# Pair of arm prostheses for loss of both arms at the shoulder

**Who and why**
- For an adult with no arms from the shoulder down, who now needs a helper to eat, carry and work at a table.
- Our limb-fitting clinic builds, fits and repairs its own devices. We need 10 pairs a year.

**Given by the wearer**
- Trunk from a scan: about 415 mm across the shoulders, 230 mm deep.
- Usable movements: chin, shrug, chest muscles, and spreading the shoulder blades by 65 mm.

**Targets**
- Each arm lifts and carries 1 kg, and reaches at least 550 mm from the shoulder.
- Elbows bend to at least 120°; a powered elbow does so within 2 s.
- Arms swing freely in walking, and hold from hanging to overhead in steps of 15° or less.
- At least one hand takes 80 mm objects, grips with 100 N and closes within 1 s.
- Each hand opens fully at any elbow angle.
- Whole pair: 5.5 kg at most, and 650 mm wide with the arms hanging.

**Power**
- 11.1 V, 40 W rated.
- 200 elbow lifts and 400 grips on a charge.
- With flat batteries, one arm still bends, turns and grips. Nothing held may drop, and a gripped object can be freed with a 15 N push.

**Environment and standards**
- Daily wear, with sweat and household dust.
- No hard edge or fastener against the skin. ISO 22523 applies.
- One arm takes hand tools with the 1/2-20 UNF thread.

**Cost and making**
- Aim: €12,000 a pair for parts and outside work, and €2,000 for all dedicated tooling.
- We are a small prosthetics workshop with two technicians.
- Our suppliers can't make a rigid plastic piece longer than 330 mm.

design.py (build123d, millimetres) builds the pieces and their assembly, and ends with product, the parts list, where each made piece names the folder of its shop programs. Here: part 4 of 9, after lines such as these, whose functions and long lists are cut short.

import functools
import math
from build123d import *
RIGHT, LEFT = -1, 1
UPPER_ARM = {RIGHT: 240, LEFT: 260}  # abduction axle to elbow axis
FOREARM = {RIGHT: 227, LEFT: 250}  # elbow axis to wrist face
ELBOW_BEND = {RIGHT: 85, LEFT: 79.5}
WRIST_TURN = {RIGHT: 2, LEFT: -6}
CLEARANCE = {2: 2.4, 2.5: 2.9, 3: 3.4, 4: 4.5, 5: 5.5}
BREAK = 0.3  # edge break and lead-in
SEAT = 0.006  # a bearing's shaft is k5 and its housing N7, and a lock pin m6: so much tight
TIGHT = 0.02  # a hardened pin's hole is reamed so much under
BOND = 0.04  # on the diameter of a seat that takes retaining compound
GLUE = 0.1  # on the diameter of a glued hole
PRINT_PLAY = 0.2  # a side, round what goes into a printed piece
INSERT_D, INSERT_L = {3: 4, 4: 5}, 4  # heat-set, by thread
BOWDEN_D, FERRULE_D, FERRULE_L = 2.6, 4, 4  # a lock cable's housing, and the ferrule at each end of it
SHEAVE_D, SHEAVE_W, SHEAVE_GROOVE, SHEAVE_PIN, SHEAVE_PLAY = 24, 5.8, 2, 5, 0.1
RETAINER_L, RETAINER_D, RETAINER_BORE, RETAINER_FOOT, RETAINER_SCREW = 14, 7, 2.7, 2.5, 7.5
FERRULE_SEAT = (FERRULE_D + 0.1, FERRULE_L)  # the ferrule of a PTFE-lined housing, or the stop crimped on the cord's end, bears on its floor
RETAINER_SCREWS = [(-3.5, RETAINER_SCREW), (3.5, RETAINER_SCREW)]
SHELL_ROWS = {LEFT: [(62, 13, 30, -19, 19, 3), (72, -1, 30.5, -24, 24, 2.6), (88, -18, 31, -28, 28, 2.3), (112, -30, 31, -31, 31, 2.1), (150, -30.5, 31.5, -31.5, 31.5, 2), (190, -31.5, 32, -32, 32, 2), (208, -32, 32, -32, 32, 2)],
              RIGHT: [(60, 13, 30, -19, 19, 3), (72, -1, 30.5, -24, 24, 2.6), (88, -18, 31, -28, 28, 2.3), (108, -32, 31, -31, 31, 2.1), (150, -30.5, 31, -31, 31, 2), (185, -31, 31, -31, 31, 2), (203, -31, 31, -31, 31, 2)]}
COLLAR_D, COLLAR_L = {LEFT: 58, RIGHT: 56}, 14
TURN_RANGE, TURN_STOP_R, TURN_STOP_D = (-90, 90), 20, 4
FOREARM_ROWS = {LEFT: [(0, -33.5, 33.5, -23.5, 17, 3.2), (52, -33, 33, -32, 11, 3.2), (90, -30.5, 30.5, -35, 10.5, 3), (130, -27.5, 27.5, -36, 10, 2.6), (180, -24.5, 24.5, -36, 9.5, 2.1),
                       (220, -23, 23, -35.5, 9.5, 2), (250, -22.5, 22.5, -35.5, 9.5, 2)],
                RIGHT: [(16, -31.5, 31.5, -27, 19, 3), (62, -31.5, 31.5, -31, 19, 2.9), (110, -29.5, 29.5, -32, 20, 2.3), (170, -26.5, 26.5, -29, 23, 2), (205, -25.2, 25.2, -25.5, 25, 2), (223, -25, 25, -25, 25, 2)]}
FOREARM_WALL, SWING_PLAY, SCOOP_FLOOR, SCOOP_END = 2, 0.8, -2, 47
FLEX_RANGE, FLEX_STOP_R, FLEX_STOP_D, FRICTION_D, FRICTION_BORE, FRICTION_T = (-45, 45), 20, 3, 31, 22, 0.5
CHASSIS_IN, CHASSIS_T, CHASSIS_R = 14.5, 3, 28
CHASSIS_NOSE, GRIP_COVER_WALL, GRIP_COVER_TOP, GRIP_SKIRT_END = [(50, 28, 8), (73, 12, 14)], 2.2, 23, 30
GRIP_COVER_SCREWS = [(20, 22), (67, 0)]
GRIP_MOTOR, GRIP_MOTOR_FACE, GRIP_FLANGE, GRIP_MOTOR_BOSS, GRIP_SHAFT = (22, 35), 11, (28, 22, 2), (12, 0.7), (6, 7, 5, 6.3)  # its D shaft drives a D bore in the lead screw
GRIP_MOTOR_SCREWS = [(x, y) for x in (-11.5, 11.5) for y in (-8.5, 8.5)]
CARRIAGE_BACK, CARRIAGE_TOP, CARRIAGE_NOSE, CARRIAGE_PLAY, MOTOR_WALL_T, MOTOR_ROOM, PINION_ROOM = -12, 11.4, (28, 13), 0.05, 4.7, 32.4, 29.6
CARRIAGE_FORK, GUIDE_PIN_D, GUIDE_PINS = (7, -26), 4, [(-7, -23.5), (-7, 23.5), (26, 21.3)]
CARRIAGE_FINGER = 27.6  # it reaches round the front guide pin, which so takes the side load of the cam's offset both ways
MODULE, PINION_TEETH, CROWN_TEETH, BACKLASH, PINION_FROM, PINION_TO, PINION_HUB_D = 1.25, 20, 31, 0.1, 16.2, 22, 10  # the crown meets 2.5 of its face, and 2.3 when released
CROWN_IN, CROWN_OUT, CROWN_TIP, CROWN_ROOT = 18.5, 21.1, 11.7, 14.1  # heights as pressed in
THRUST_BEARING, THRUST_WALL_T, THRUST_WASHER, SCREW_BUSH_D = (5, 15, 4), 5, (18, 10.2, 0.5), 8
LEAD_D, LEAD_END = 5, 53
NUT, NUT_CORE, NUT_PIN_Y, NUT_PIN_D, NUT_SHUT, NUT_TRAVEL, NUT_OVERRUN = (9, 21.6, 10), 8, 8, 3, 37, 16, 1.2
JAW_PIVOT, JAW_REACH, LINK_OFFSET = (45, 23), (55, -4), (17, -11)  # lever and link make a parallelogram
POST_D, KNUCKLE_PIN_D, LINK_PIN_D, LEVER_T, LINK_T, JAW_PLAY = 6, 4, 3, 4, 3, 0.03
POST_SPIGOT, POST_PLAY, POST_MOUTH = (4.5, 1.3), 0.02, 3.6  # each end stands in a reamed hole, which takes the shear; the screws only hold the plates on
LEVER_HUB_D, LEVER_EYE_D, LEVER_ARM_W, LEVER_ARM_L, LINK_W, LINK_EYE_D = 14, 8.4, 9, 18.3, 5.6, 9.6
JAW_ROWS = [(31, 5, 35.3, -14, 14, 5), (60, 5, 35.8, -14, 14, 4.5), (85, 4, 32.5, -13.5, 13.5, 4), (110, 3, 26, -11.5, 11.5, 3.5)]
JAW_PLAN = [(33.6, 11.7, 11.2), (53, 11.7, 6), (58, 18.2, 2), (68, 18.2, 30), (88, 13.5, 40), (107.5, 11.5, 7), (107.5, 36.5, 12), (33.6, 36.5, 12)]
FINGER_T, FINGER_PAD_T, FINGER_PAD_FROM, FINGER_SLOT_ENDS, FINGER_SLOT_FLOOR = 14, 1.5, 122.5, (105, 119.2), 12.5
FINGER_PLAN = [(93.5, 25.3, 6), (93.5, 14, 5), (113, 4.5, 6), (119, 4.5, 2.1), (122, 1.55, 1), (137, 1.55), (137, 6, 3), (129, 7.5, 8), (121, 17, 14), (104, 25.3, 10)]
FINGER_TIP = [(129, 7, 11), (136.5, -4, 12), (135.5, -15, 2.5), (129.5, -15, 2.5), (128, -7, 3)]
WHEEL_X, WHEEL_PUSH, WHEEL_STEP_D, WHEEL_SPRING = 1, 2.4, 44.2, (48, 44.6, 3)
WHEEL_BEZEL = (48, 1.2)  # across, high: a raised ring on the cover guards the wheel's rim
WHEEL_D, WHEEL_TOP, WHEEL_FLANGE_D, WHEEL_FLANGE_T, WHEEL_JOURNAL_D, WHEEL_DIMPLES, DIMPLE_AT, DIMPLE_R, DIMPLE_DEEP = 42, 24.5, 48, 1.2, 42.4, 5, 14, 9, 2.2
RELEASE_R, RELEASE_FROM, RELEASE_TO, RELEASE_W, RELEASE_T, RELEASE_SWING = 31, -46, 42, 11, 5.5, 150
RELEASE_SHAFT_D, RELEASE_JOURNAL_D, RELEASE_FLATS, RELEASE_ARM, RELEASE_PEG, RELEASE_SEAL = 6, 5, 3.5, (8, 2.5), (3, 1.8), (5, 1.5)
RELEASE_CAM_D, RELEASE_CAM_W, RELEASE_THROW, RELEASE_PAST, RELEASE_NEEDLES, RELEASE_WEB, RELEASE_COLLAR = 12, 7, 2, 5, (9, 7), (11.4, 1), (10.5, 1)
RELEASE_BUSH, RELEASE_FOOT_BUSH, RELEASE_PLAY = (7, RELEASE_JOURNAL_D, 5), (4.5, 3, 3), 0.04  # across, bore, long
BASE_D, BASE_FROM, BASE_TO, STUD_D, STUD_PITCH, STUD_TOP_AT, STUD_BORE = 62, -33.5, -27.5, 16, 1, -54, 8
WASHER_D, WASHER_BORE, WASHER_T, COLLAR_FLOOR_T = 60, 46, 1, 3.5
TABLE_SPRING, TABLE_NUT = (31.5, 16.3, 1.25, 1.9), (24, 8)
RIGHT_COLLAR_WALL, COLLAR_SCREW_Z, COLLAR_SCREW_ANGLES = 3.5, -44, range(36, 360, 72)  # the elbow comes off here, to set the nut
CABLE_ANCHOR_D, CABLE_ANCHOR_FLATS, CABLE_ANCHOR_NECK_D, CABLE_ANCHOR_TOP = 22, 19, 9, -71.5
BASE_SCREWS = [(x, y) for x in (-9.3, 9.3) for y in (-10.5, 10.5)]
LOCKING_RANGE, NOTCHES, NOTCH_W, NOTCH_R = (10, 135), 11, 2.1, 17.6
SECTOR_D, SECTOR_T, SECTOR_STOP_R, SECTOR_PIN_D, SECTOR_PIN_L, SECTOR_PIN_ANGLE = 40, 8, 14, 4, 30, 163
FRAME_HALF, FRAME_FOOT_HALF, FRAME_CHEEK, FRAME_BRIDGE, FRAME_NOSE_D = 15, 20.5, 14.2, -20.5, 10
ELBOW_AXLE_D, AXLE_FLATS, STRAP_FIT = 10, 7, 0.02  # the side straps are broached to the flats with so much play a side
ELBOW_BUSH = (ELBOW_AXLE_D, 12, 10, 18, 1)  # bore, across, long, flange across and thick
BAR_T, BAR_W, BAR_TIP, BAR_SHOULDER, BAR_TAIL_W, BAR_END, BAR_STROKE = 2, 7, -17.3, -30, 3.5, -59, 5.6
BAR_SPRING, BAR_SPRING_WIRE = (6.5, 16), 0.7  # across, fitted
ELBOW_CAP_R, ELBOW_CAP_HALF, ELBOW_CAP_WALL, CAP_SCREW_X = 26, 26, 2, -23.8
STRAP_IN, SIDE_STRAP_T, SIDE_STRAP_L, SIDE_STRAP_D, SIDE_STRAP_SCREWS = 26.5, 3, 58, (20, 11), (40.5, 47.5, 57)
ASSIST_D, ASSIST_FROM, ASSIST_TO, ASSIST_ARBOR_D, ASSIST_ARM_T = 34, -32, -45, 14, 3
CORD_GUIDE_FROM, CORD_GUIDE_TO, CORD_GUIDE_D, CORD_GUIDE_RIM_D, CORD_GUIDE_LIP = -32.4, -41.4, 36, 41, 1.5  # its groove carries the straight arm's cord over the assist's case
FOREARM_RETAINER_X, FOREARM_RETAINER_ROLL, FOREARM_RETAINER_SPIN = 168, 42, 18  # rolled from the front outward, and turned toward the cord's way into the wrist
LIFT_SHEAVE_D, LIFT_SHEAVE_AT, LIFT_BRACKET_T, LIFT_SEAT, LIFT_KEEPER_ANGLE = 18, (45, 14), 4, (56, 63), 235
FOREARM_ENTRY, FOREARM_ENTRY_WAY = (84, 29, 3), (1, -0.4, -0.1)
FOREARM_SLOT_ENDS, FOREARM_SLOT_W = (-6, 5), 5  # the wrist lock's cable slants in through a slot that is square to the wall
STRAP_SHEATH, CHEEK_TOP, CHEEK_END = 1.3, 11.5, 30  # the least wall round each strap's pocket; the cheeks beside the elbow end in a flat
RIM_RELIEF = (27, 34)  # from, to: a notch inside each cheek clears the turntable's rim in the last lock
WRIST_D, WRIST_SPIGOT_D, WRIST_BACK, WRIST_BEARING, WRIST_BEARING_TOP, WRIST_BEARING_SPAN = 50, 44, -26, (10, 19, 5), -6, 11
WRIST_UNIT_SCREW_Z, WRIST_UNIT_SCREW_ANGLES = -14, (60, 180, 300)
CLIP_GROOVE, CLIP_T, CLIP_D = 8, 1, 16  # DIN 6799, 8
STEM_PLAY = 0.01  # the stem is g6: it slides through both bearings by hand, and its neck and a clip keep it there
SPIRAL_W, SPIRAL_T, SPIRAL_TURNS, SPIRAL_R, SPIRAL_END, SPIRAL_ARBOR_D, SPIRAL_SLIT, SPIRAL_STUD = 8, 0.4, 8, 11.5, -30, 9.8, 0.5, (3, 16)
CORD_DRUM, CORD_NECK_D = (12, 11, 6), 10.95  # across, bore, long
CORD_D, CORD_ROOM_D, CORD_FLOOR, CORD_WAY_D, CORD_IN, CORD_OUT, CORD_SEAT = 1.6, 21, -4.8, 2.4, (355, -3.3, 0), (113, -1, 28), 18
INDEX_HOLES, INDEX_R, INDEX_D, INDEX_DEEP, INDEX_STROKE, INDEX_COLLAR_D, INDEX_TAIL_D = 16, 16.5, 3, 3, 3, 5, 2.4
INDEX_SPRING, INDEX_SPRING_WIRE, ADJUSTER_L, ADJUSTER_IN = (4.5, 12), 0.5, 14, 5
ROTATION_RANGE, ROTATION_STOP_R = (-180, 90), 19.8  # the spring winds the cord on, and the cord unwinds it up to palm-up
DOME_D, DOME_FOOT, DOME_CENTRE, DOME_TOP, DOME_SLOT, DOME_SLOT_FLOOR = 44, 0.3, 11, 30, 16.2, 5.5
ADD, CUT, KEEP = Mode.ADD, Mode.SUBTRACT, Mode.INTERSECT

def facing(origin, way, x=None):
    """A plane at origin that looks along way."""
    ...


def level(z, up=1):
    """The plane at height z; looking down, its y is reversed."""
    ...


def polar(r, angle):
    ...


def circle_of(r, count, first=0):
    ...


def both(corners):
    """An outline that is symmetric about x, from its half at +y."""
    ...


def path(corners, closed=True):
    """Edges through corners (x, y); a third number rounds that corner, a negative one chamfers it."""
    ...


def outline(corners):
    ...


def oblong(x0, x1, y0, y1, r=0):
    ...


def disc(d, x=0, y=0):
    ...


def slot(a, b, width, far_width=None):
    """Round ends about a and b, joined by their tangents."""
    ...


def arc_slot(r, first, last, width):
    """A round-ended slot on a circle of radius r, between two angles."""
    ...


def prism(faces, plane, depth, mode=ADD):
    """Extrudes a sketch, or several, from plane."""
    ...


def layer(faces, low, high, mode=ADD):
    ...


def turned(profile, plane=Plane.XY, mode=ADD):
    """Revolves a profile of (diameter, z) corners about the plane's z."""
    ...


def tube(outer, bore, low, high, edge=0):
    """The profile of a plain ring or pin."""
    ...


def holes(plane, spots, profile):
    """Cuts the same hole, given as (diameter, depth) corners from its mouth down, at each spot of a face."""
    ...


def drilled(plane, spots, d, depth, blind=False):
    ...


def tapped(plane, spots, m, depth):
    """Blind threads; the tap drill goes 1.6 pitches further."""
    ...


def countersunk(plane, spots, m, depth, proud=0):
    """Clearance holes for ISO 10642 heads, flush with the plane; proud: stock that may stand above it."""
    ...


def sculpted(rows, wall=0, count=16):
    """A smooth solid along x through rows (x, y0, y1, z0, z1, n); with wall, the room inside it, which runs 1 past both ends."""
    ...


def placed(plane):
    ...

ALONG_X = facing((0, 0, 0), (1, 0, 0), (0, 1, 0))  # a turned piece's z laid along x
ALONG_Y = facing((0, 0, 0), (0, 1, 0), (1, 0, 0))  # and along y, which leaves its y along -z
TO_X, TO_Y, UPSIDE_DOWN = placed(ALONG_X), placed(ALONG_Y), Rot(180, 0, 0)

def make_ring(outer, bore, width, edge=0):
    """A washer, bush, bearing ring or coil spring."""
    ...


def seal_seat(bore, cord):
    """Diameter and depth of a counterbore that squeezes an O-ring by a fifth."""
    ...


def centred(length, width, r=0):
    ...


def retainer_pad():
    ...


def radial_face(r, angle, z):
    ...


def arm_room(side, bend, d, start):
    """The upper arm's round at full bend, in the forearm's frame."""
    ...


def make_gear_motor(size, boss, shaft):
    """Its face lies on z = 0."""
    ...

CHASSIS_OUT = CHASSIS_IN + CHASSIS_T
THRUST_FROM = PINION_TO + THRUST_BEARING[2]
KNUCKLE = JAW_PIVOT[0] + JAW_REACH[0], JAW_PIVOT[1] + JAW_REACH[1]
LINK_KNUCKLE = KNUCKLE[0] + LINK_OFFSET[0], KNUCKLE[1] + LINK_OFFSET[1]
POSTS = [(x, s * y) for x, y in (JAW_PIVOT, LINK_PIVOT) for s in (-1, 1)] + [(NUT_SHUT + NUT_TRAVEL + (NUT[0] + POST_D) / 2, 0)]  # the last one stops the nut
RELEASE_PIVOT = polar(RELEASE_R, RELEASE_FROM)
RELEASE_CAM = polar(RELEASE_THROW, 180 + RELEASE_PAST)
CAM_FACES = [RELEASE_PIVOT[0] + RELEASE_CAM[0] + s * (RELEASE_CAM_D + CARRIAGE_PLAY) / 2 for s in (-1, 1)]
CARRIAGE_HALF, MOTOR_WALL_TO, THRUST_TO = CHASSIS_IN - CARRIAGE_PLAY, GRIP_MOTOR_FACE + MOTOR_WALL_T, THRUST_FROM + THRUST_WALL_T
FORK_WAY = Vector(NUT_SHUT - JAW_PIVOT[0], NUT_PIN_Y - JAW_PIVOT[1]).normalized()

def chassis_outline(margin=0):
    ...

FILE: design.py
def make_top_plate():
    with BuildPart() as plate:
        layer(chassis_outline(), 0, CHASSIS_T)
        layer([disc(WHEEL_JOURNAL_D + 0.5, WHEEL_X), *(slot((NUT_SHUT - NUT_OVERRUN, y), (NUT_SHUT + NUT_TRAVEL + 0.5, y), NUT_PIN_D + 0.25) for y in (-NUT_PIN_Y, NUT_PIN_Y))], 0, CHASSIS_T, CUT)
        drilled(level(CHASSIS_T), POSTS, POST_SPIGOT[0], CHASSIS_T)
        countersunk(level(CHASSIS_T), POSTS, 3, CHASSIS_T)
        drilled(level(CHASSIS_T), GUIDE_PINS, GUIDE_PIN_D + JAW_PLAY, CHASSIS_T)
        drilled(level(CHASSIS_T), GRIP_COVER_SCREWS, 3, CHASSIS_T)
        drilled(level(CHASSIS_T), [RELEASE_PIVOT], RELEASE_BUSH[0] - TIGHT, CHASSIS_T)
    return plate.part


def gripper_post_profile(stock=0):
    spigot, end = POST_SPIGOT[0] - POST_PLAY + stock, CHASSIS_IN + POST_SPIGOT[1]
    half = [(POST_D + stock, CHASSIS_IN, -0.2), (spigot, CHASSIS_IN), (spigot, end, -0.2), (0, end)]
    return [(c[0], -c[1], *c[2:]) for c in reversed(half)] + half


def make_gripper_post():
    with BuildPart() as post:
        turned(gripper_post_profile())
        for up in (1, -1):
            end = level(up * (CHASSIS_IN + POST_SPIGOT[1]), up)
            tapped(end, [(0, 0)], 3, 7.5)
            holes(end, [(0, 0)], [(POST_MOUTH, 0), (0, POST_MOUTH / 2)])  # clear of the screw's head
    return post.part


def make_grip_motor():
    with BuildPart() as motor:
        add(make_gear_motor(GRIP_MOTOR, GRIP_MOTOR_BOSS, GRIP_SHAFT))
        layer(centred(*GRIP_FLANGE[:2], 2) - disc(GRIP_MOTOR_BOSS[0]), -GRIP_FLANGE[2], 0)
        drilled(level(0), GRIP_MOTOR_SCREWS, CLEARANCE[2.5], GRIP_FLANGE[2])
    return motor.part


def make_drive_carriage(slotted=True):
    """A closed frame that takes the screw's thrust both ways. It slides between the plates and the guide pins, and the release cam places it."""
    rear, front = (y - GUIDE_PIN_D / 2 - CARRIAGE_PLAY for _, y in GUIDE_PINS[1:])
    (shoulder, nose), (heel, fork), (behind, ahead), room = CARRIAGE_NOSE, CARRIAGE_FORK, CAM_FACES, MOTOR_ROOM / 2
    (pin_x, pin_y), cam_x = GUIDE_PINS[2], (behind + ahead) / 2
    with BuildPart() as carriage:
        layer(outline([(CARRIAGE_BACK, rear, 1), (heel, rear, 6), (heel + 7, CARRIAGE_FINGER), (shoulder, CARRIAGE_FINGER, 2), (shoulder, front),
                       (THRUST_TO, nose), (THRUST_TO, -nose), (shoulder, -front, 6), (shoulder, fork), (ahead, fork),
                       (ahead, -front, 3.05), (behind, -front, 3.05), (behind, fork), (heel, fork), (heel - 5, -rear, 6), (CARRIAGE_BACK, -rear, 1), (CARRIAGE_BACK, 3 - rear, 1),
                       (GRIP_MOTOR_FACE, -room, 2.1), (GRIP_MOTOR_FACE, room, 2.1), (CARRIAGE_BACK, rear - 3, 1)]), -CARRIAGE_HALF, CARRIAGE_HALF)
        layer(oblong(MOTOR_WALL_TO, THRUST_FROM, -PINION_ROOM / 2, PINION_ROOM / 2, 2.1), -CARRIAGE_HALF, CARRIAGE_HALF, CUT)
        layer(slot((pin_x - 2 * RELEASE_THROW, pin_y), (THRUST_TO, pin_y), GUIDE_PIN_D + 2 * CARRIAGE_PLAY), -CARRIAGE_HALF, CARRIAGE_HALF, CUT)
        layer(slot((cam_x, fork), (cam_x, RELEASE_PIVOT[1] + RELEASE_THROW), RELEASE_NEEDLES[1] + 0.4), -CARRIAGE_HALF, 0, CUT)  # the eccentric runs down to the plate
        layer(outline([(-20, -30), (heel, -30), (heel, -rear), (RELEASE_PIVOT[0], -rear), (RELEASE_PIVOT[0], 30), (-20, 30)]), CARRIAGE_TOP, CARRIAGE_HALF, CUT)  # under the hand wheel
        for x, wall, bore, mouth in ((MOTOR_WALL_TO, MOTOR_WALL_T, GRIP_MOTOR_BOSS[0], PINION_HUB_D + 0.4), (THRUST_TO, THRUST_WALL_T, SCREW_BUSH_D + GLUE, LEAD_D + 0.3)):
            drilled(Plane.YZ.offset(x), [(0, 0)], bore, wall)
            if slotted:  # the screw drops in from above
                layer(oblong(x - wall, x, -mouth / 2, mouth / 2), 0, CARRIAGE_HALF, CUT)
        prism(oblong(behind, ahead, -RELEASE_CAM_W / 2 - 1.7, RELEASE_CAM_W / 2 + 1.7, 1.6), Plane.XZ.offset(PINION_ROOM / 2 - 0.3), 20, CUT)
        drilled(Plane.YZ.offset(MOTOR_WALL_TO), GRIP_MOTOR_SCREWS, 2.5, MOTOR_WALL_T)
    return carriage.part


def involute(angle):
    return math.tan(angle) - angle


def tooth_half_angle(r):
    """Of the pinion's 20 degree involute tooth, at radius r."""
    pitch_r = MODULE * PINION_TEETH / 2
    lean = math.acos(min(1, pitch_r * math.cos(math.radians(20)) / r))
    return (math.pi * MODULE - BACKLASH) / (4 * pitch_r) + involute(math.radians(20)) - involute(lean), lean


def pinion_outline():
    pitch_r, edges = MODULE * PINION_TEETH / 2, []
    root, base, tip = pitch_r - 1.25 * MODULE, pitch_r * math.cos(math.radians(20)), pitch_r + MODULE
    for k in range(PINION_TEETH):
        at = lambda r, side, more=0: Vector(*polar(r, 360 * (k + more) / PINION_TEETH + side * math.degrees(tooth_half_angle(r)[0])))
        flank = lambda side: [at(base + (tip - base) * t * t / 16, side) for t in range(5)]
        edges += [Edge.make_line(at(root, -1), at(base, -1)), Edge.make_spline(flank(-1)), Edge.make_three_point_arc(at(tip, -1), at(tip, 0), at(tip, 1)), Edge.make_spline(flank(1)[::-1]),
                  Edge.make_line(at(base, 1), at(root, 1)), Edge.make_three_point_arc(at(root, 1), at(root, 0, 0.5), at(root, -1, 1))]
    return Face(Wire(edges))


PINION_HUB_FROM, PINION_D = GRIP_MOTOR_FACE + GRIP_MOTOR_BOSS[1] + 0.2, MODULE * (PINION_TEETH + 2)
LEAD_BORE_END = GRIP_MOTOR_FACE + GRIP_SHAFT[1] + 0.4
LEAD_SCREW_PROFILE = [(0, PINION_HUB_FROM), (PINION_HUB_D, PINION_HUB_FROM, -BREAK), (PINION_HUB_D, PINION_FROM), (PINION_D, PINION_FROM), (PINION_D, PINION_TO), (LEAD_D, PINION_TO),
                      (LEAD_D, LEAD_END, -BREAK), (0, LEAD_END)]


def make_lead_screw():
    d, flat, relief = GRIP_SHAFT[0] + JAW_PLAY, GRIP_SHAFT[2] - (GRIP_SHAFT[0] - JAW_PLAY) / 2, 2.1
    corner = math.sqrt(d * d / 4 - flat * flat)  # the D bore's corners are relieved for the cutter
    with BuildPart() as screw:
        turned(LEAD_SCREW_PROFILE)
        layer(disc(PINION_D + 2) - pinion_outline(), PINION_FROM, PINION_TO, CUT)
        layer([disc(d) & oblong(-d, d, -d, flat), slot((-corner, flat - relief / 2), (corner, flat - relief / 2), relief)], PINION_HUB_FROM, LEAD_BORE_END, CUT)
    return screw.part


def make_lead_nut():
    length, width, high = NUT
    with BuildPart() as nut:
        layer(centred(length, width), -high / 2, high / 2)
        layer([oblong(-length, length, s * NUT_CORE / 2, s * width) for s in (-1, 1)], -LEVER_T / 2 - 0.15, LEVER_T / 2 + 0.15, CUT)
        drilled(Plane.YZ.offset(length / 2), [(0, 0)], LEAD_D, length)
        drilled(level(high / 2), [(0, -NUT_PIN_Y), (0, NUT_PIN_Y)], NUT_PIN_D - TIGHT, high)
    return nut.part


def make_jaw_lever():
    """About its pivot."""
    (x, y), along = JAW_REACH, Rot(0, 0, math.degrees(math.atan2(FORK_WAY.Y, FORK_WAY.X)))
    with BuildPart() as lever:
        layer([disc(LEVER_HUB_D), disc(LEVER_EYE_D, x, y), outline([(0.8, LEVER_HUB_D / 2 - 0.05), (x + 0.5, y + LEVER_EYE_D / 2 - 0.05), (x, y - 3.2), (0, -3.2)]),
               along * oblong(0, LEVER_ARM_L, -LEVER_ARM_W / 2, LEVER_ARM_W / 2, 1.5)], -LEVER_T / 2, LEVER_T / 2)
        layer(along * slot((JAW_PIVOT[1] - NUT_PIN_Y - 0.4, 0), (2 * LEVER_ARM_L, 0), NUT_PIN_D + 0.2), -LEVER_T, LEVER_T, CUT)
        drilled(level(LEVER_T / 2), [(0, 0)], POST_D + JAW_PLAY, LEVER_T)
        drilled(level(LEVER_T / 2), [JAW_REACH], KNUCKLE_PIN_D - TIGHT, LEVER_T)
    return lever.part


def make_jaw_link():
    with BuildPart() as link:
        layer([slot((0, 0), JAW_REACH, LINK_W), disc(LINK_EYE_D), disc(LINK_PIN_D + 4, *JAW_REACH)], -LINK_T / 2, LINK_T / 2)
        drilled(level(LINK_T / 2), [(0, 0)], POST_D + JAW_PLAY, LINK_T)
        drilled(level(LINK_T / 2), [JAW_REACH], LINK_PIN_D + JAW_PLAY, LINK_T)
    return link.part


def make_jaw_shell():
    (ax, ay), (bx, by) = JAW_PIVOT, KNUCKLE
    with BuildPart() as jaw:
        add(sculpted(JAW_ROWS, count=8))
        layer(outline(JAW_PLAN), -20, 20, KEEP)
        layer(outline([(20, 0), (20, ay + LEVER_HUB_D / 2 + 0.2), (ax + 1, ay + LEVER_HUB_D / 2 + 0.2), (bx, by + LEVER_EYE_D / 2 + 0.2), (bx, 0)]), -LEVER_T / 2 - 0.1, LEVER_T / 2 + 0.1, CUT)
        layer(oblong(bx - 8, 120, 0, 40), -FINGER_T / 2 - 0.3, FINGER_T / 2 + 0.3, CUT)
        drilled(level(20), [JAW_PIVOT], POST_D + 0.4, 40)
        drilled(level(20), [KNUCKLE], KNUCKLE_PIN_D + 0.1, 40)
    return jaw.part


def finger_side(start):
    return outline([(start, FINGER_T / 2), *FINGER_TIP, (start, -FINGER_T / 2)])


def make_outer_finger():
    lever_slot, link_slot = (slot((80, 0), (x, 0), LEVER_T + 0.5) for x in FINGER_SLOT_ENDS)
    with BuildPart() as finger:
        prism(finger_side(80), Plane.XZ, -30)
        layer(outline(FINGER_PLAN), -30, 30, KEEP)
        prism(lever_slot, Plane.XZ, -30, CUT)
        prism(link_slot, Plane.XZ, -FINGER_SLOT_FLOOR, CUT)
        drilled(level(20), [KNUCKLE], KNUCKLE_PIN_D + JAW_PLAY, 40)
        drilled(level(20), [LINK_KNUCKLE], LINK_PIN_D - TIGHT, 40)
    return finger.part


def make_inner_finger():
    with BuildPart() as finger:
        add(mirror(make_outer_finger(), Plane.XZ, mode=Mode.PRIVATE))
    return finger.part


def make_finger_pad():
    with BuildPart() as pad:
        layer(finger_side(FINGER_PAD_FROM), -FINGER_PAD_T / 2, FINGER_PAD_T / 2)
    return pad.part


def crown_tooth(r):
    """A tooth's section at radius r: the rack that meshes with the pinion there."""
    rolling = r * PINION_TEETH / CROWN_TEETH
    half, lean = tooth_half_angle(rolling)
    width = lambda z: math.pi * r / CROWN_TEETH - half * rolling - (rolling - z) * math.tan(lean) - BACKLASH
    return Wire.make_polygon([(r, s * width(z), z) for s, z in ((-1, CROWN_TIP), (1, CROWN_TIP), (1, CROWN_ROOT), (-1, CROWN_ROOT))])


WHEEL_STEP, WHEEL_FLANGE = CHASSIS_OUT + WHEEL_PUSH, CHASSIS_OUT + WHEEL_SPRING[2]
WHEEL_LIP = WHEEL_FLANGE + WHEEL_FLANGE_T


def make_hand_wheel():
    """As its spring holds it, with the flange under the cover's lip; pressed in, its step lies on the top plate."""
    tooth, foot, hollow = Solid.make_loft([crown_tooth(CROWN_IN), crown_tooth(CROWN_OUT)], ruled=True), CROWN_ROOT + WHEEL_PUSH, 2 * CROWN_IN - 2
    with BuildPart() as wheel:
        turned([(hollow, foot), (WHEEL_JOURNAL_D, foot), (WHEEL_JOURNAL_D, WHEEL_STEP), (WHEEL_STEP_D, WHEEL_STEP), (WHEEL_STEP_D, WHEEL_FLANGE), (WHEEL_FLANGE_D, WHEEL_FLANGE), (WHEEL_FLANGE_D, WHEEL_LIP),
                (WHEEL_D, WHEEL_LIP), (WHEEL_D, WHEEL_TOP, 2), (0, WHEEL_TOP), (0, WHEEL_STEP), (hollow, WHEEL_STEP)])
        add([Pos(0, 0, WHEEL_PUSH) * tooth.rotate(Axis.Z, 360 * (k + 0.5) / CROWN_TEETH) for k in range(CROWN_TEETH)])
        with Locations([(x, y, WHEEL_TOP + DIMPLE_R - DIMPLE_DEEP) for x, y in circle_of(DIMPLE_AT - 1.5, WHEEL_DIMPLES)]):
            Sphere(DIMPLE_R, rotation=(90, 0, 0), mode=CUT)
    return wheel.part


GRIP_COVER_SEAT, RELEASE_SEAL_Z = CHASSIS_OUT + 2.5, CHASSIS_IN + RELEASE_BUSH[2]


def make_gripper_cover():
    beside, bezel = (RELEASE_W + RELEASE_PEG[0]) / 2, GRIP_COVER_TOP + WHEEL_BEZEL[1]
    pivot, shut, open_ = Vector(*RELEASE_PIVOT), Vector(*polar(RELEASE_R - beside, RELEASE_TO)), Vector(*polar(RELEASE_R + beside, RELEASE_FROM + 8))
    with BuildPart() as cover:
        layer(chassis_outline(GRIP_COVER_WALL), -CHASSIS_OUT, GRIP_COVER_TOP)
        fillet(cover.edges().group_by(Axis.Z)[-1], 4)
        layer(chassis_outline(PRINT_PLAY), -CHASSIS_OUT, CHASSIS_OUT, CUT)
        turned([(0, GRIP_COVER_TOP), (WHEEL_BEZEL[0], GRIP_COVER_TOP), (WHEEL_BEZEL[0], bezel, 1.1), (0, bezel)], Plane((WHEEL_X, 0, 0)))
        layer(oblong(GRIP_SKIRT_END, 90, -40, 40), -CHASSIS_OUT, CHASSIS_IN + 0.2, CUT)
        turned([(0, CHASSIS_OUT), (WHEEL_FLANGE_D + 0.6, CHASSIS_OUT), (WHEEL_FLANGE_D + 0.6, WHEEL_LIP), (WHEEL_D + 0.6, WHEEL_LIP),
                (WHEEL_D + 0.6, bezel - BREAK), (WHEEL_D + 0.6 + 2 * BREAK, bezel), (0, bezel)], Plane((WHEEL_X, 0, 0)), CUT)
        layer(Pos(*RELEASE_PIVOT) * disc(RELEASE_CAM_D + 0.8, *RELEASE_CAM), -CHASSIS_OUT, RELEASE_CAM_W, CUT)  # room for the roller
        layer(arc_slot(CHASSIS_R + 1, 180 - FLEX_RANGE[1] + 2, 180 - FLEX_RANGE[0] - 2, 6), -2, 2, CUT)  # the motor's lead swings in it
        holes(level(GRIP_COVER_TOP), GRIP_COVER_SCREWS, [(6.2, 0), (6.2, GRIP_COVER_TOP - GRIP_COVER_SEAT), (CLEARANCE[3], GRIP_COVER_TOP - GRIP_COVER_SEAT), (CLEARANCE[3], GRIP_COVER_TOP - CHASSIS_OUT)])
        drilled(level(GRIP_COVER_TOP), [RELEASE_PIVOT], RELEASE_JOURNAL_D + 0.6, GRIP_COVER_TOP - CHASSIS_OUT)
        layer(disc(seal_seat(*RELEASE_SEAL)[0], *RELEASE_PIVOT), CHASSIS_OUT, RELEASE_SEAL_Z + seal_seat(*RELEASE_SEAL)[1], CUT)
        layer([disc(RELEASE_PEG[0], at.X, at.Y) for at in (shut, pivot + (open_ - pivot).rotate(Axis.Z, -RELEASE_SWING))], GRIP_COVER_TOP, GRIP_COVER_TOP + RELEASE_PEG[1])  # the lever's stops
    return cover.part


RELEASE_Z = GRIP_COVER_TOP + 0.3
RELEASE_FOOT, RELEASE_TOP, RELEASE_CHEEK = 0.2 - CHASSIS_OUT, RELEASE_Z + RELEASE_ARM[1], RELEASE_CAM_W / 2 + 0.1


def release_shaft_profile(stock=0):
    foot, head, (web, thick) = RELEASE_FOOT_BUSH[1] - RELEASE_PLAY + stock, RELEASE_JOURNAL_D - RELEASE_PLAY + stock, RELEASE_WEB
    return [(0, RELEASE_FOOT), (foot, RELEASE_FOOT, -BREAK), (foot, -CARRIAGE_HALF), (web, -CARRIAGE_HALF), (web, RELEASE_CHEEK + thick), (RELEASE_SHAFT_D, RELEASE_CHEEK + thick), (RELEASE_SHAFT_D, CARRIAGE_HALF),
            (head, CARRIAGE_HALF), (head, RELEASE_TOP, -BREAK), (0, RELEASE_TOP)]


def make_release_lever():
    with BuildPart() as lever:
        layer(arc_slot(RELEASE_R, RELEASE_FROM, RELEASE_TO, RELEASE_W), 0, RELEASE_T)
        fillet(lever.edges().group_by(Axis.Z)[-1], 3)
        layer(arc_slot(RELEASE_R, RELEASE_FROM, RELEASE_TO, RELEASE_ARM[0] + PRINT_PLAY), 0, RELEASE_ARM[1], CUT)
    return lever.part


def make_release_arm():
    """The lever's steel core."""
    with BuildPart() as arm:
        layer(arc_slot(RELEASE_R, RELEASE_FROM, RELEASE_TO, RELEASE_ARM[0]), 0, RELEASE_ARM[1])
        layer(Pos(*RELEASE_PIVOT) * (disc(RELEASE_JOURNAL_D + GLUE) & centred(2 * RELEASE_JOURNAL_D, RELEASE_FLATS + GLUE)), 0, RELEASE_ARM[1], CUT)
    return arm.part


def make_release_shaft(stock=0):
    """Needles, roller and collar go on over its small foot; stock: left on the journals and the eccentric for grinding."""
    with BuildPart() as shaft:
        turned(release_shaft_profile(stock))
        for d, top in ((RELEASE_COLLAR[0], RELEASE_CHEEK + RELEASE_WEB[1]), (RELEASE_NEEDLES[1] + stock, RELEASE_CHEEK)):
            layer(disc(2 * RELEASE_CAM_D) - disc(d, *RELEASE_CAM), -CARRIAGE_HALF, top, CUT)
        layer([oblong(-RELEASE_SHAFT_D, RELEASE_SHAFT_D, s * RELEASE_FLATS / 2, s * RELEASE_SHAFT_D) for s in (-1, 1)], RELEASE_Z, RELEASE_TOP, CUT)
    return shaft.part


RELEASE_ROLLER_BORE = RELEASE_NEEDLES[0] + JAW_PLAY


def make_release_roller():
    return make_ring(RELEASE_CAM_D, RELEASE_ROLLER_BORE, RELEASE_CAM_W, 0.2)


# ======================================================================== right turntable
COLLAR_FOOT = BASE_FROM - WASHER_T
COLLAR_FLOOR, COLLAR_LIP = COLLAR_FOOT - COLLAR_FLOOR_T, SHELL_ROWS[RIGHT][-1][0] - UPPER_ARM[RIGHT]
NUT_SEAT, BAR_SPRING_SEAT = COLLAR_FLOOR - TABLE_SPRING[3], BAR_SHOULDER - BAR_SPRING[1]
RIGHT_COLLAR_PROFILE = [(COLLAR_D[RIGHT] - 2 * RIGHT_COLLAR_WALL, COLLAR_LIP - COLLAR_L), (COLLAR_D[RIGHT], COLLAR_LIP - COLLAR_L, -0.5), (COLLAR_D[RIGHT], COLLAR_LIP), (BASE_D, COLLAR_LIP), (BASE_D, COLLAR_FOOT, -BREAK),
                        (STUD_D + 0.1, COLLAR_FOOT, -BREAK), (STUD_D + 0.1, COLLAR_FLOOR), (COLLAR_D[RIGHT] - 2 * RIGHT_COLLAR_WALL, COLLAR_FLOOR)]
COLLAR_SCREW_FACES = [radial_face(BASE_D / 2, angle, COLLAR_SCREW_Z) for angle in COLLAR_SCREW_ANGLES]


def make_right_collar():
    with BuildPart() as collar:
        turned(RIGHT_COLLAR_PROFILE)
        layer(arc_slot(TURN_STOP_R, *TURN_RANGE, TURN_STOP_D + 0.1), COLLAR_FLOOR, COLLAR_FOOT, CUT)
        for at in COLLAR_SCREW_FACES:
            drilled(at, [(0, 0)], 3, 8)
    return collar.part


ELBOW_BASE_PROFILE = [(BAR_TAIL_W + 1, STUD_TOP_AT), (STUD_D, STUD_TOP_AT, -0.7), (STUD_D, BASE_FROM), (BASE_D, BASE_FROM, -BREAK), (BASE_D, BASE_TO, -BREAK), (STUD_BORE, BASE_TO),
                      (STUD_BORE, BAR_SHOULDER - BAR_STROKE), (BAR_SPRING[0] + 0.3, BAR_SHOULDER - BAR_STROKE), (BAR_SPRING[0] + 0.3, BAR_SPRING_SEAT), (BAR_TAIL_W + 1, BAR_SPRING_SEAT)]
ANCHOR_X = (BASE_FROM + BASE_TO) / 2


def make_elbow_base():
    with BuildPart() as base:
        turned(ELBOW_BASE_PROFILE)
        countersunk(level(BASE_FROM, -1), BASE_SCREWS, 4, BASE_TO - BASE_FROM)
        drilled(level(BASE_TO), [(TURN_STOP_R, 0)], TURN_STOP_D - TIGHT, BASE_TO - BASE_FROM)
        tapped(radial_face(BASE_D / 2, 180, ANCHOR_X), [(0, 0)], 3, 7)
    return base.part


CABLE_ANCHOR_FOOT, CABLE_ANCHOR_STEP = NUT_SEAT - TABLE_NUT[1], STUD_TOP_AT - 5
CABLE_ANCHOR_PROFILE = [(STUD_D, CABLE_ANCHOR_FOOT), (CABLE_ANCHOR_D, CABLE_ANCHOR_FOOT, -BREAK), (CABLE_ANCHOR_D, CABLE_ANCHOR_STEP, -0.5), (CABLE_ANCHOR_NECK_D, CABLE_ANCHOR_STEP), (CABLE_ANCHOR_NECK_D, CABLE_ANCHOR_TOP, -0.5),
                        (FERRULE_D + 0.1, CABLE_ANCHOR_TOP), (FERRULE_D + 0.1, CABLE_ANCHOR_TOP + FERRULE_L), (BOWDEN_D + 0.2, CABLE_ANCHOR_TOP + FERRULE_L), (BOWDEN_D + 0.2, BAR_END - BAR_STROKE - 1.5),
                        (BAR_TAIL_W + 1.5, BAR_END - BAR_STROKE - 1.5), (BAR_TAIL_W + 1.5, STUD_TOP_AT - 3), (STUD_D - STUD_PITCH, STUD_TOP_AT - 3), (STUD_D - STUD_PITCH, STUD_TOP_AT - 1), (STUD_D, STUD_TOP_AT - 1)]


def make_cable_anchor():
    """It locks the turntable's nut, and seats the ferrule of the lock cable."""
    with BuildPart() as anchor:
        turned(CABLE_ANCHOR_PROFILE)
        layer([oblong(-STUD_D, STUD_D, s * CABLE_ANCHOR_FLATS / 2, s * STUD_D) for s in (-1, 1)], CABLE_ANCHOR_STEP, CABLE_ANCHOR_STEP + 6, CUT)
    return anchor.part


def make_turntable_washer():
    return make_ring(WASHER_D, WASHER_BORE, WASHER_T)


def make_thin_nut(m, across, high):
    with BuildPart() as nut:
        layer(outline(circle_of(across / math.sqrt(3), 6)), 0, high)
        turned([(m, 0), (across, 0), (1.2 * across, 0.06 * across), (1.2 * across, high - 0.06 * across), (across, high), (m, high)], mode=KEEP)
    return nut.part


# ======================================================================== locking elbow
NOTCH_ANGLES = [180 + LOCKING_RANGE[0] + k * (LOCKING_RANGE[1] - LOCKING_RANGE[0]) / (NOTCHES - 1) for k in range(NOTCHES)]
STRAP_OUT = STRAP_IN + SIDE_STRAP_T
FRAME_TOP = facing((BASE_TO, 0, 0), (-1, 0, 0), (0, 0, 1))


def frame_outline():
    return outline(both([(BASE_TO, FRAME_FOOT_HALF), (FRAME_BRIDGE + 1, FRAME_FOOT_HALF, 2), (-12, FRAME_HALF, 8), (2, FRAME_HALF, 12), (SECTOR_STOP_R + FRAME_NOSE_D / 2, FRAME_NOSE_D / 2, 6)]))


def make_elbow_frame():
    with BuildPart() as frame:
        layer(frame_outline(), -FRAME_CHEEK, FRAME_CHEEK)
        layer(oblong(FRAME_BRIDGE, 30, -30, 30), -SECTOR_T / 2 - 0.2, SECTOR_T / 2 + 0.2, CUT)
        drilled(level(FRAME_CHEEK), [(0, 0)], ELBOW_BUSH[1], 2 * FRAME_CHEEK)
        drilled(level(FRAME_CHEEK), [(SECTOR_STOP_R, 0)], SECTOR_PIN_D - TIGHT, 2 * FRAME_CHEEK)
        prism(slot((-BAR_W / 2 + 0.2, 0), (BAR_W / 2 - 0.2, 0), BAR_T + 0.1), FRAME_TOP, -12, CUT)
        tapped(FRAME_TOP, BASE_SCREWS, 4, 7.2)
        tapped(facing((CAP_SCREW_X, FRAME_FOOT_HALF, 0), (0, 1, 0)), [(0, 0)], 3, 7)
    return frame.part


def make_lock_sector():
    with BuildPart() as sector:
        turned(tube(SECTOR_D, ELBOW_AXLE_D, -SECTOR_T / 2, SECTOR_T / 2))
        layer([slot(polar(NOTCH_R, a), polar(SECTOR_D, a), NOTCH_W) for a in NOTCH_ANGLES] + [arc_slot(SECTOR_STOP_R, *LOCKING_RANGE, SECTOR_PIN_D + 0.1)], -SECTOR_T, SECTOR_T, CUT)
        drilled(radial_face(SECTOR_D / 2, SECTOR_PIN_ANGLE, 0), [(0, 0)], SECTOR_PIN_D, SECTOR_D)
    return sector.part


def make_lock_bar():
    """x along the arm, y across the sector."""
    with BuildPart() as bar:
        layer(outline(both([(BAR_TIP, BAR_W / 2), (BAR_SHOULDER, BAR_W / 2), (BAR_SHOULDER, BAR_TAIL_W / 2), (BAR_END, BAR_TAIL_W / 2, 1)])), -BAR_T / 2, BAR_T / 2)
        drilled(level(BAR_T / 2), [(BAR_END + 2, 0)], 1.6, BAR_T)
    return bar.part


def make_bar_spring():
    return make_ring(BAR_SPRING[0], BAR_SPRING[0] - 2 * BAR_SPRING_WIRE, BAR_SPRING[1])


def make_flanged_bush(bore, outer, length, flange, thick):
    with BuildPart() as bush:
        turned([(bore + 0.05, thick - length), (outer, thick - length, -BREAK), (outer, 0), (flange, 0), (flange, thick), (bore + 0.05, thick)])
    return bush.part


def axle_section(play=0):
    return disc(ELBOW_AXLE_D + 2 * play) & centred(2 * ELBOW_AXLE_D, AXLE_FLATS + 2 * play)


ELBOW_AXLE_PROFILE = tube(ELBOW_AXLE_D - 0.02, 0, ASSIST_TO + 0.2, STRAP_OUT - 0.2, BREAK)


def make_elbow_axle():
    low, high = ELBOW_AXLE_PROFILE[0][1], ELBOW_AXLE_PROFILE[-1][1]
    flats = [oblong(-10, 10, s * AXLE_FLATS / 2, s * 10) for s in (-1, 1)]
    with BuildPart() as axle:
        turned(ELBOW_AXLE_PROFILE)
        layer(flats, STRAP_IN, high, CUT)
        layer(flats, low, -STRAP_IN, CUT)
        drilled(radial_face(ELBOW_AXLE_D / 2, SECTOR_PIN_ANGLE, 0), [(0, 0)], SECTOR_PIN_D - TIGHT, ELBOW_AXLE_D)
        tapped(level(high), [(0, 0)], 4, 8)
        tapped(level(low, -1), [(0, 0)], 4, 8)
    return axle.part


def side_strap_outline(play=0):
    return slot((0, 0), (SIDE_STRAP_L, 0), *(d + 2 * play for d in SIDE_STRAP_D))


def make_side_strap():
    with BuildPart() as strap:
        layer(side_strap_outline() - axle_section(STRAP_FIT), 0, SIDE_STRAP_T)
        drilled(level(SIDE_STRAP_T), [(x, 0) for x in SIDE_STRAP_SCREWS], 3, SIDE_STRAP_T)
    return strap.part


def elbow_cap_body(wall=0):
    """Round about the axis, and flaring to the turntable."""
    r, half, top = ELBOW_CAP_R - wall, ELBOW_CAP_HALF - wall, Vector(BASE_TO - wall, BASE_D / 2 - wall)
    touch = math.degrees(math.atan2(top.Y, top.X) - math.acos(r / top.length))
    with BuildPart() as body:
        layer(Face(Wire([Edge.make_three_point_arc(polar(r, -touch), (r, 0), polar(r, touch)), *path([polar(r, touch), (top.X, top.Y), (top.X, -top.Y), polar(r, -touch)], closed=False)])), -half, half)
        turned([(0, top.X), (BASE_D - 0.4 - 2 * wall, top.X), (BASE_D + 2 - 2 * wall, 0), (BASE_D + 2 - 2 * wall, r + 1), (0, r + 1)], ALONG_X, KEEP)
    return body.part


def make_elbow_cap():
    rib = facing((CAP_SCREW_X, FRAME_FOOT_HALF + 0.1, 0), (0, 1, 0), (1, 0, 0))
    with BuildPart() as room:
        add(elbow_cap_body(ELBOW_CAP_WALL))
        prism(oblong(-10, 5.5, -5, 5, 4), rib, 20, CUT)
    with BuildPart() as cap:
        add(elbow_cap_body())
        add(room.part, mode=CUT)
        drilled(level(ELBOW_CAP_HALF), [(0, 0)], ELBOW_AXLE_D + 1, 2 * ELBOW_CAP_HALF)
        drilled(radial_face(ELBOW_CAP_R + 5, SECTOR_PIN_ANGLE - ELBOW_BEND[RIGHT], 0), [(0, 0)], SECTOR_PIN_D + 1, 2 * (ELBOW_CAP_R + 5))  # the cross pin is driven in at one hole and out at the other
        holes(rib.offset(20), [(0, 0)], [(6, 0), (6, 18), (CLEARANCE[3], 18), (CLEARANCE[3], 20)])
    return cap.part


def make_assist_case():
    with BuildPart() as case:
        turned([(ASSIST_ARBOR_D + 0.2, ASSIST_FROM), (ASSIST_D, ASSIST_FROM, 1), (ASSIST_D, ASSIST_TO + 3, 1.5), (ASSIST_D - 6, ASSIST_TO + 3), (ASSIST_D - 8, ASSIST_TO + 0.3, 1), (ASSIST_ARBOR_D + 0.2, ASSIST_TO + 0.3)])
        layer(slot((-ASSIST_D / 2 + 3, 0), (ANCHOR_X, 0), 11, 8) - disc(ASSIST_D - 4), ASSIST_FROM - ASSIST_ARM_T, ASSIST_FROM)
        layer(disc(6, ANCHOR_X, 0), ASSIST_FROM, -BASE_D / 2)
        drilled(level(-BASE_D / 2), [(ANCHOR_X, 0)], CLEARANCE[3], 10)
    return case.part


def make_cord_guide():
    """A polished ring round the assist's case, notched for the case's arm."""
    bore, near, far = ASSIST_D + BOND, CORD_GUIDE_FROM - CORD_GUIDE_LIP, CORD_GUIDE_TO + CORD_GUIDE_LIP
    with BuildPart() as guide:
        turned([(bore, CORD_GUIDE_FROM), (CORD_GUIDE_RIM_D, CORD_GUIDE_FROM, 0.7), (CORD_GUIDE_RIM_D, near, 0.7), (CORD_GUIDE_D, near, 1.5),
                (CORD_GUIDE_D, far, 1.5), (CORD_GUIDE_RIM_D, far, 0.7), (CORD_GUIDE_RIM_D, CORD_GUIDE_TO, 0.7), (bore, CORD_GUIDE_TO)])
        layer(oblong(-CORD_GUIDE_RIM_D, 0, -6, 6), ASSIST_FROM - ASSIST_ARM_T - 0.2, ASSIST_FROM, CUT)
    return guide.part


def make_assist_arbor():
    with BuildPart() as arbor:
        layer(disc(ASSIST_ARBOR_D) - axle_section(0.03), ASSIST_TO, -STRAP_OUT)
    return arbor.part

# ======================================================================== right forearm
RIGHT_SHELL_END = FOREARM_ROWS[RIGHT][-1][0]


@functools.cache
def right_forearm_body(wall=0):
    with BuildPart() as body:
        add(sculpted(FOREARM_ROWS[RIGHT], wall, 10))
        add(arm_room(RIGHT, LOCKING_RANGE[1], BASE_D + 2 * (SWING_PLAY + wall), BASE_TO + 1 + wall), mode=CUT)
        half = ELBOW_CAP_HALF + 0.4 + wall
        prism(Rot(0, 0, LOCKING_RANGE[1]) * slot((0, 0), (BASE_TO - 20, 0), 2 * (ELBOW_CAP_R + SWING_PLAY + wall), BASE_D + 8 + 2 * wall) & Rot(0, 0, LOCKING_RANGE[1]) * oblong(BASE_TO - 1 - wall, 40, -60, 60),
              ALONG_Y.offset(-half), 2 * half, CUT)
    return body.part


RIGHT_SHELL_SIDE = FOREARM_ROWS[RIGHT][0][2]
LIFT_FACE = facing((0, -RIGHT_SHELL_SIDE - 0.5, 0), (0, -1, 0), (1, 0, 0))  # over the outer strap: x along the forearm, y to its front
LIFT_SCREWS = [(x, 0) for x in SIDE_STRAP_SCREWS[:2]]
LIFT_CORD_R = LIFT_SHEAVE_D / 2 - SHEAVE_GROOVE + 0.8
LIFT_CORD = LIFT_SHEAVE_AT[1] - LIFT_CORD_R, LIFT_BRACKET_T + SHEAVE_PLAY + SHEAVE_W / 2
LIFT_KEEPER = tuple(Vector(*LIFT_SHEAVE_AT) + Vector(*polar(LIFT_SHEAVE_D / 2 + 1.4, LIFT_KEEPER_ANGLE)))[:2]
STRAP_SCREW_FACES = [facing((x, s * RIGHT_SHELL_SIDE, 0), (0, s, 0), (1, 0, 0)) for s, xs in ((-1, SIDE_STRAP_SCREWS[2:]), (1, SIDE_STRAP_SCREWS[::2])) for x in xs]


def lift_outline():
    (near, far), (x, y), low = LIFT_SEAT, LIFT_SHEAVE_AT, LIFT_CORD[0] - RETAINER_D / 2
    return outline([(x - 9, -4, 3), (x + 6, -4, 3), (near, low), (far, low), (far, low + RETAINER_D), (near, low + RETAINER_D), (x + 4, y + 5, 4), (x - 5, y + 5, 4), (x - 9, y - 4, 4)])


def make_lift_bracket():
    """It carries the sheave by which the cord lifts the forearm, and seats the second housing."""
    (near, far), (y, z) = LIFT_SEAT, LIFT_CORD
    end = facing((far, y, z), (1, 0, 0))
    with BuildPart() as bracket:
        with BuildSketch() as plan:
            add(lift_outline())
            fillet([v for v in plan.vertices() if abs(v.X - near) < 0.01], 3.1)
        extrude(amount=z + RETAINER_D / 2)
        layer(oblong(0, near, -20, 40), LIFT_BRACKET_T, z + RETAINER_D, CUT)
        drilled(end, [(0, 0)], RETAINER_BORE, far - near)
        drilled(end, [(0, 0)], *FERRULE_SEAT, blind=True)
        for spots, d in ((LIFT_SCREWS, CLEARANCE[3]), ([LIFT_SHEAVE_AT], 4), ([LIFT_KEEPER], 2)):
            drilled(level(LIFT_BRACKET_T), spots, d, LIFT_BRACKET_T)
    return bracket.part


def forearm_retainer_face():
    out = Vector(0, 0, 1).rotate(Axis.X, FOREARM_RETAINER_ROLL)
    hit, normal = max(right_forearm_body().find_intersection_points(Axis((FOREARM_RETAINER_X, 0, 0), out)), key=lambda h: h[0].dot(out))
    normal *= math.copysign(1, normal.dot(out))
    return Plane(placed(facing(hit + normal, normal, Vector(-1, 0, 0) + normal * normal.X)) * Rot(0, 0, FOREARM_RETAINER_SPIN))


def wrist_unit_frame():
    return Pos(FOREARM[RIGHT], 0, 0) * Rot(WRIST_TURN[RIGHT], 0, 0) * TO_X


def wrist_unit_screws():
    return [wrist_unit_frame() * placed(radial_face(WRIST_D / 2, angle, WRIST_UNIT_SCREW_Z)) for angle in WRIST_UNIT_SCREW_ANGLES]


def make_right_forearm_shell():
    with BuildPart() as room:
        add(right_forearm_body(FOREARM_WALL))
        prism(disc(60), Plane.YZ.offset(FOREARM[RIGHT] + WRIST_BACK + 4), 40, CUT)
        for s in (-1, 1):
            prism(oblong(0, SIDE_STRAP_L + 8, -10.5, 10.5, 3), ALONG_Y.offset(s * (STRAP_IN - 1.5)), s * 10, CUT)
        prism(retainer_pad(), forearm_retainer_face(), -INSERT_L - 1.5, CUT)
    with BuildPart() as sheaths:
        for s in (-1, 1):
            prism(side_strap_outline(PRINT_PLAY + STRAP_SHEATH), ALONG_Y.offset(s * STRAP_IN), s * (SIDE_STRAP_T + STRAP_SHEATH))
        rims = sheaths.edges().group_by(Axis.Y)
        fillet(rims[0] + rims[-1], STRAP_SHEATH)
        prism(disc(100), Plane.YZ.offset(FOREARM_ROWS[RIGHT][0][0]), -40, CUT)
    slot_ends = [Vector(FOREARM_ENTRY) + Vector(FOREARM_ENTRY_WAY) * along for along in FOREARM_SLOT_ENDS]
    with BuildPart() as shell:
        add(right_forearm_body())
        add(sheaths.part)
        prism(retainer_pad(), forearm_retainer_face(), -INSERT_L - 1)
        prism(oblong(LIFT_SCREWS[0][0] - 4.5, LIFT_SCREWS[1][0] + 4.5, -4.5, 11, 2), LIFT_FACE, -4)
        add(room.part, mode=CUT)
        for s in (-1, 1):  # it slides on over both straps
            prism(side_strap_outline(PRINT_PLAY), ALONG_Y.offset(s * (STRAP_IN - 0.2)), s * (SIDE_STRAP_T + 0.2), CUT)
        for at in STRAP_SCREW_FACES + [Plane(at) for at in wrist_unit_screws()]:
            countersunk(at, [(0, 0)], 3, 6.5, proud=0.5)
        drilled(LIFT_FACE, LIFT_SCREWS, CLEARANCE[3], 7)
        prism(disc(WRIST_SPIGOT_D + 0.2), Plane.YZ.offset(FOREARM[RIGHT] + WRIST_BACK - 1), 40, CUT)
        prism(slot(*((p.X, -p.Z) for p in slot_ends), FOREARM_SLOT_W), ALONG_Y, 2 * RIGHT_SHELL_SIDE, CUT)
        layer(centred(2 * CHEEK_END, 4 * RIGHT_SHELL_SIDE), CHEEK_TOP, 2 * CHEEK_TOP, CUT)
        layer(oblong(*RIM_RELIEF, STRAP_SHEATH - STRAP_OUT, STRAP_OUT - STRAP_SHEATH), 0, CHEEK_TOP, CUT)
        prism(disc(FERRULE_D + 1), Plane(wrist_unit_frame() * placed(WAY_IN)), WRIST_D, CUT)
        drilled(forearm_retainer_face(), RETAINER_SCREWS, INSERT_D[3], 8)
    return shell.part


# ======================================================================== wrist rotation unit
WRIST_RIM = RIGHT_SHELL_END - FOREARM[RIGHT]
WRIST_BEARING_AT = [WRIST_BEARING_TOP - WRIST_BEARING[2] - k * WRIST_BEARING_SPAN for k in range(2)]
WRIST_LAND = WRIST_BEARING_AT[0], WRIST_BEARING_AT[1] + WRIST_BEARING[2]  # between the two outer rings
SPIRAL_FOOT = WRIST_BACK - 0.5 - SPIRAL_W
SPIRAL_KEPT = SPIRAL_FOOT - 0.2  # by the stud's head and a second clip
INDEX_SEAT = WRIST_BACK + ADJUSTER_IN
INDEX_COLLAR = INDEX_SEAT + INDEX_SPRING[1]
INDEX_AT, ROTATION_STOP_AT = (INDEX_R, 0), (-ROTATION_STOP_R, 0)
WRIST_HOUSING_PROFILE = [(WRIST_BEARING[1] - SEAT, WRIST_BACK, -0.5), (WRIST_SPIGOT_D, WRIST_BACK, -0.8), (WRIST_SPIGOT_D, WRIST_RIM), (WRIST_D, WRIST_RIM), (WRIST_D, 0, 1), (CORD_ROOM_D, 0), (CORD_ROOM_D, CORD_FLOOR),
                         (WRIST_BEARING[1] - SEAT, CORD_FLOOR, -BREAK), (WRIST_BEARING[1] - SEAT, WRIST_LAND[0]), (WRIST_BEARING[1] - 2.5, WRIST_LAND[0]), (WRIST_BEARING[1] - 2.5, WRIST_LAND[1]), (WRIST_BEARING[1] - SEAT, WRIST_LAND[1])]
SPIRAL_EYE_BORE = SPIRAL_STUD[0] + 0.1
SPIRAL_EYE = polar(SPIRAL_R + (SPIRAL_EYE_BORE + SPIRAL_T) / 2, SPIRAL_END)


def cord_way(angle, z, rise, onward):
    """From the stem's neck outward along z; onward is 1 the way the cord runs to the hook, and -1 against it."""
    level_part, up = polar(1, rise)
    return facing((*polar((CORD_DRUM[0] + CORD_WAY_D) / 2, angle), z), (*polar(level_part, angle - 90 * onward), up), (*polar(1, angle), 0))


WAY_IN, WAY_OUT = cord_way(*CORD_IN, -1), cord_way(*CORD_OUT, 1)


def make_wrist_housing():
    with BuildPart() as housing:
        turned(WRIST_HOUSING_PROFILE)
        holes(level(WRIST_BACK, -1), [INDEX_AT], [(6, 0), (6, ADJUSTER_IN + 0.5), (INDEX_COLLAR_D, ADJUSTER_IN + 0.5), (INDEX_COLLAR_D, INDEX_COLLAR + 3 - WRIST_BACK), (INDEX_D, INDEX_COLLAR + 3 - WRIST_BACK), (INDEX_D, -WRIST_BACK)])
        drilled(level(0), [ROTATION_STOP_AT], 2, 7, blind=True)
        drilled(level(WRIST_BACK, -1), [(SPIRAL_EYE[0], -SPIRAL_EYE[1])], SPIRAL_STUD[0], SPIRAL_KEPT + SPIRAL_STUD[1] + 0.7 - WRIST_BACK, blind=True)
        prism(disc(CORD_WAY_D), WAY_IN, WRIST_D / 2, CUT)
        drilled(WAY_IN.offset(WRIST_D / 2), [(0, 0)], FERRULE_SEAT[0], WRIST_D / 2 - CORD_SEAT, blind=True)
        layer([arc_slot(INDEX_R - 0.5, a, a + 64, 8.2) for a in (88, 208)], WRIST_BACK, WRIST_BACK + 15, CUT)  # lightening pockets
        for angle in WRIST_UNIT_SCREW_ANGLES:
            tapped(radial_face(WRIST_SPIGOT_D / 2, angle, WRIST_UNIT_SCREW_Z), [(0, 0)], 3, 6)
    return housing.part


INDEX_PIN_PROFILE = [(0, WRIST_BACK - 5), (INDEX_TAIL_D, WRIST_BACK - 5), (INDEX_TAIL_D, INDEX_SEAT + INDEX_STROKE), (INDEX_TAIL_D + 1, INDEX_SEAT + INDEX_STROKE), (INDEX_TAIL_D + 1, INDEX_COLLAR),
                     (INDEX_COLLAR_D - 0.1, INDEX_COLLAR), (INDEX_COLLAR_D - 0.1, INDEX_COLLAR + 3), (INDEX_D - 0.06, INDEX_COLLAR + 3), (INDEX_D - 0.06, INDEX_STROKE - 0.3, -BREAK), (0, INDEX_STROKE - 0.3)]


def make_index_pin():
    with BuildPart() as pin:
        turned(INDEX_PIN_PROFILE)
        drilled(level(WRIST_BACK - 5, -1), [(0, 0)], 1, 5, blind=True)  # the cable's wire is soldered in
    return pin.part


def make_index_spring():
    return make_ring(INDEX_SPRING[0], INDEX_SPRING[0] - 2 * INDEX_SPRING_WIRE, INDEX_SPRING[1])


def make_return_spring():
    """A flat spiral with a straight tang inside and a rolled eye outside."""
    first, count = (SPIRAL_ARBOR_D + SPIRAL_T) / 2 + 0.05, (360 * SPIRAL_TURNS - SPIRAL_END) // 15
    side = lambda d: [Vector(*polar(first + (SPIRAL_R - first) * k / count + d, -15 * k)) for k in range(count + 1)]
    inner, outer = side(-SPIRAL_T / 2), side(SPIRAL_T / 2)
    arcs = lambda points: [Edge.make_three_point_arc(*points[k:k + 3]) for k in range(0, count, 2)]
    with BuildPart() as spring:
        layer(Face(Wire([*arcs(inner), Edge.make_line(inner[-1], outer[-1]), *arcs(outer[::-1]), Edge.make_line(outer[0], inner[0])])), 0, SPIRAL_W)
        layer([oblong(0.5 - SPIRAL_ARBOR_D / 2, first + SPIRAL_T / 2, -SPIRAL_T / 2, SPIRAL_T / 2), disc(SPIRAL_EYE_BORE + 2 * SPIRAL_T, *SPIRAL_EYE)], 0, SPIRAL_W)
        drilled(level(SPIRAL_W), [SPIRAL_EYE], SPIRAL_EYE_BORE, SPIRAL_W)
    return spring.part


def make_e_clip():
    with BuildPart() as clip:
        layer(disc(CLIP_D) - disc(CLIP_GROOVE) - outline(both([(0, 3.3), (3, 3.3), (9, 5)])), 0, CLIP_T)
    return clip.part


# ======================================================================== wrist flexion unit
STEM_D, STEM_END, STEM_SLIT_TO = WRIST_BEARING[0] - STEM_PLAY, SPIRAL_KEPT - CLIP_T - 2.1, WRIST_BACK - 0.3
DOME_EDGE = math.sqrt(DOME_D ** 2 - 4 * (DOME_TOP - DOME_CENTRE) ** 2)
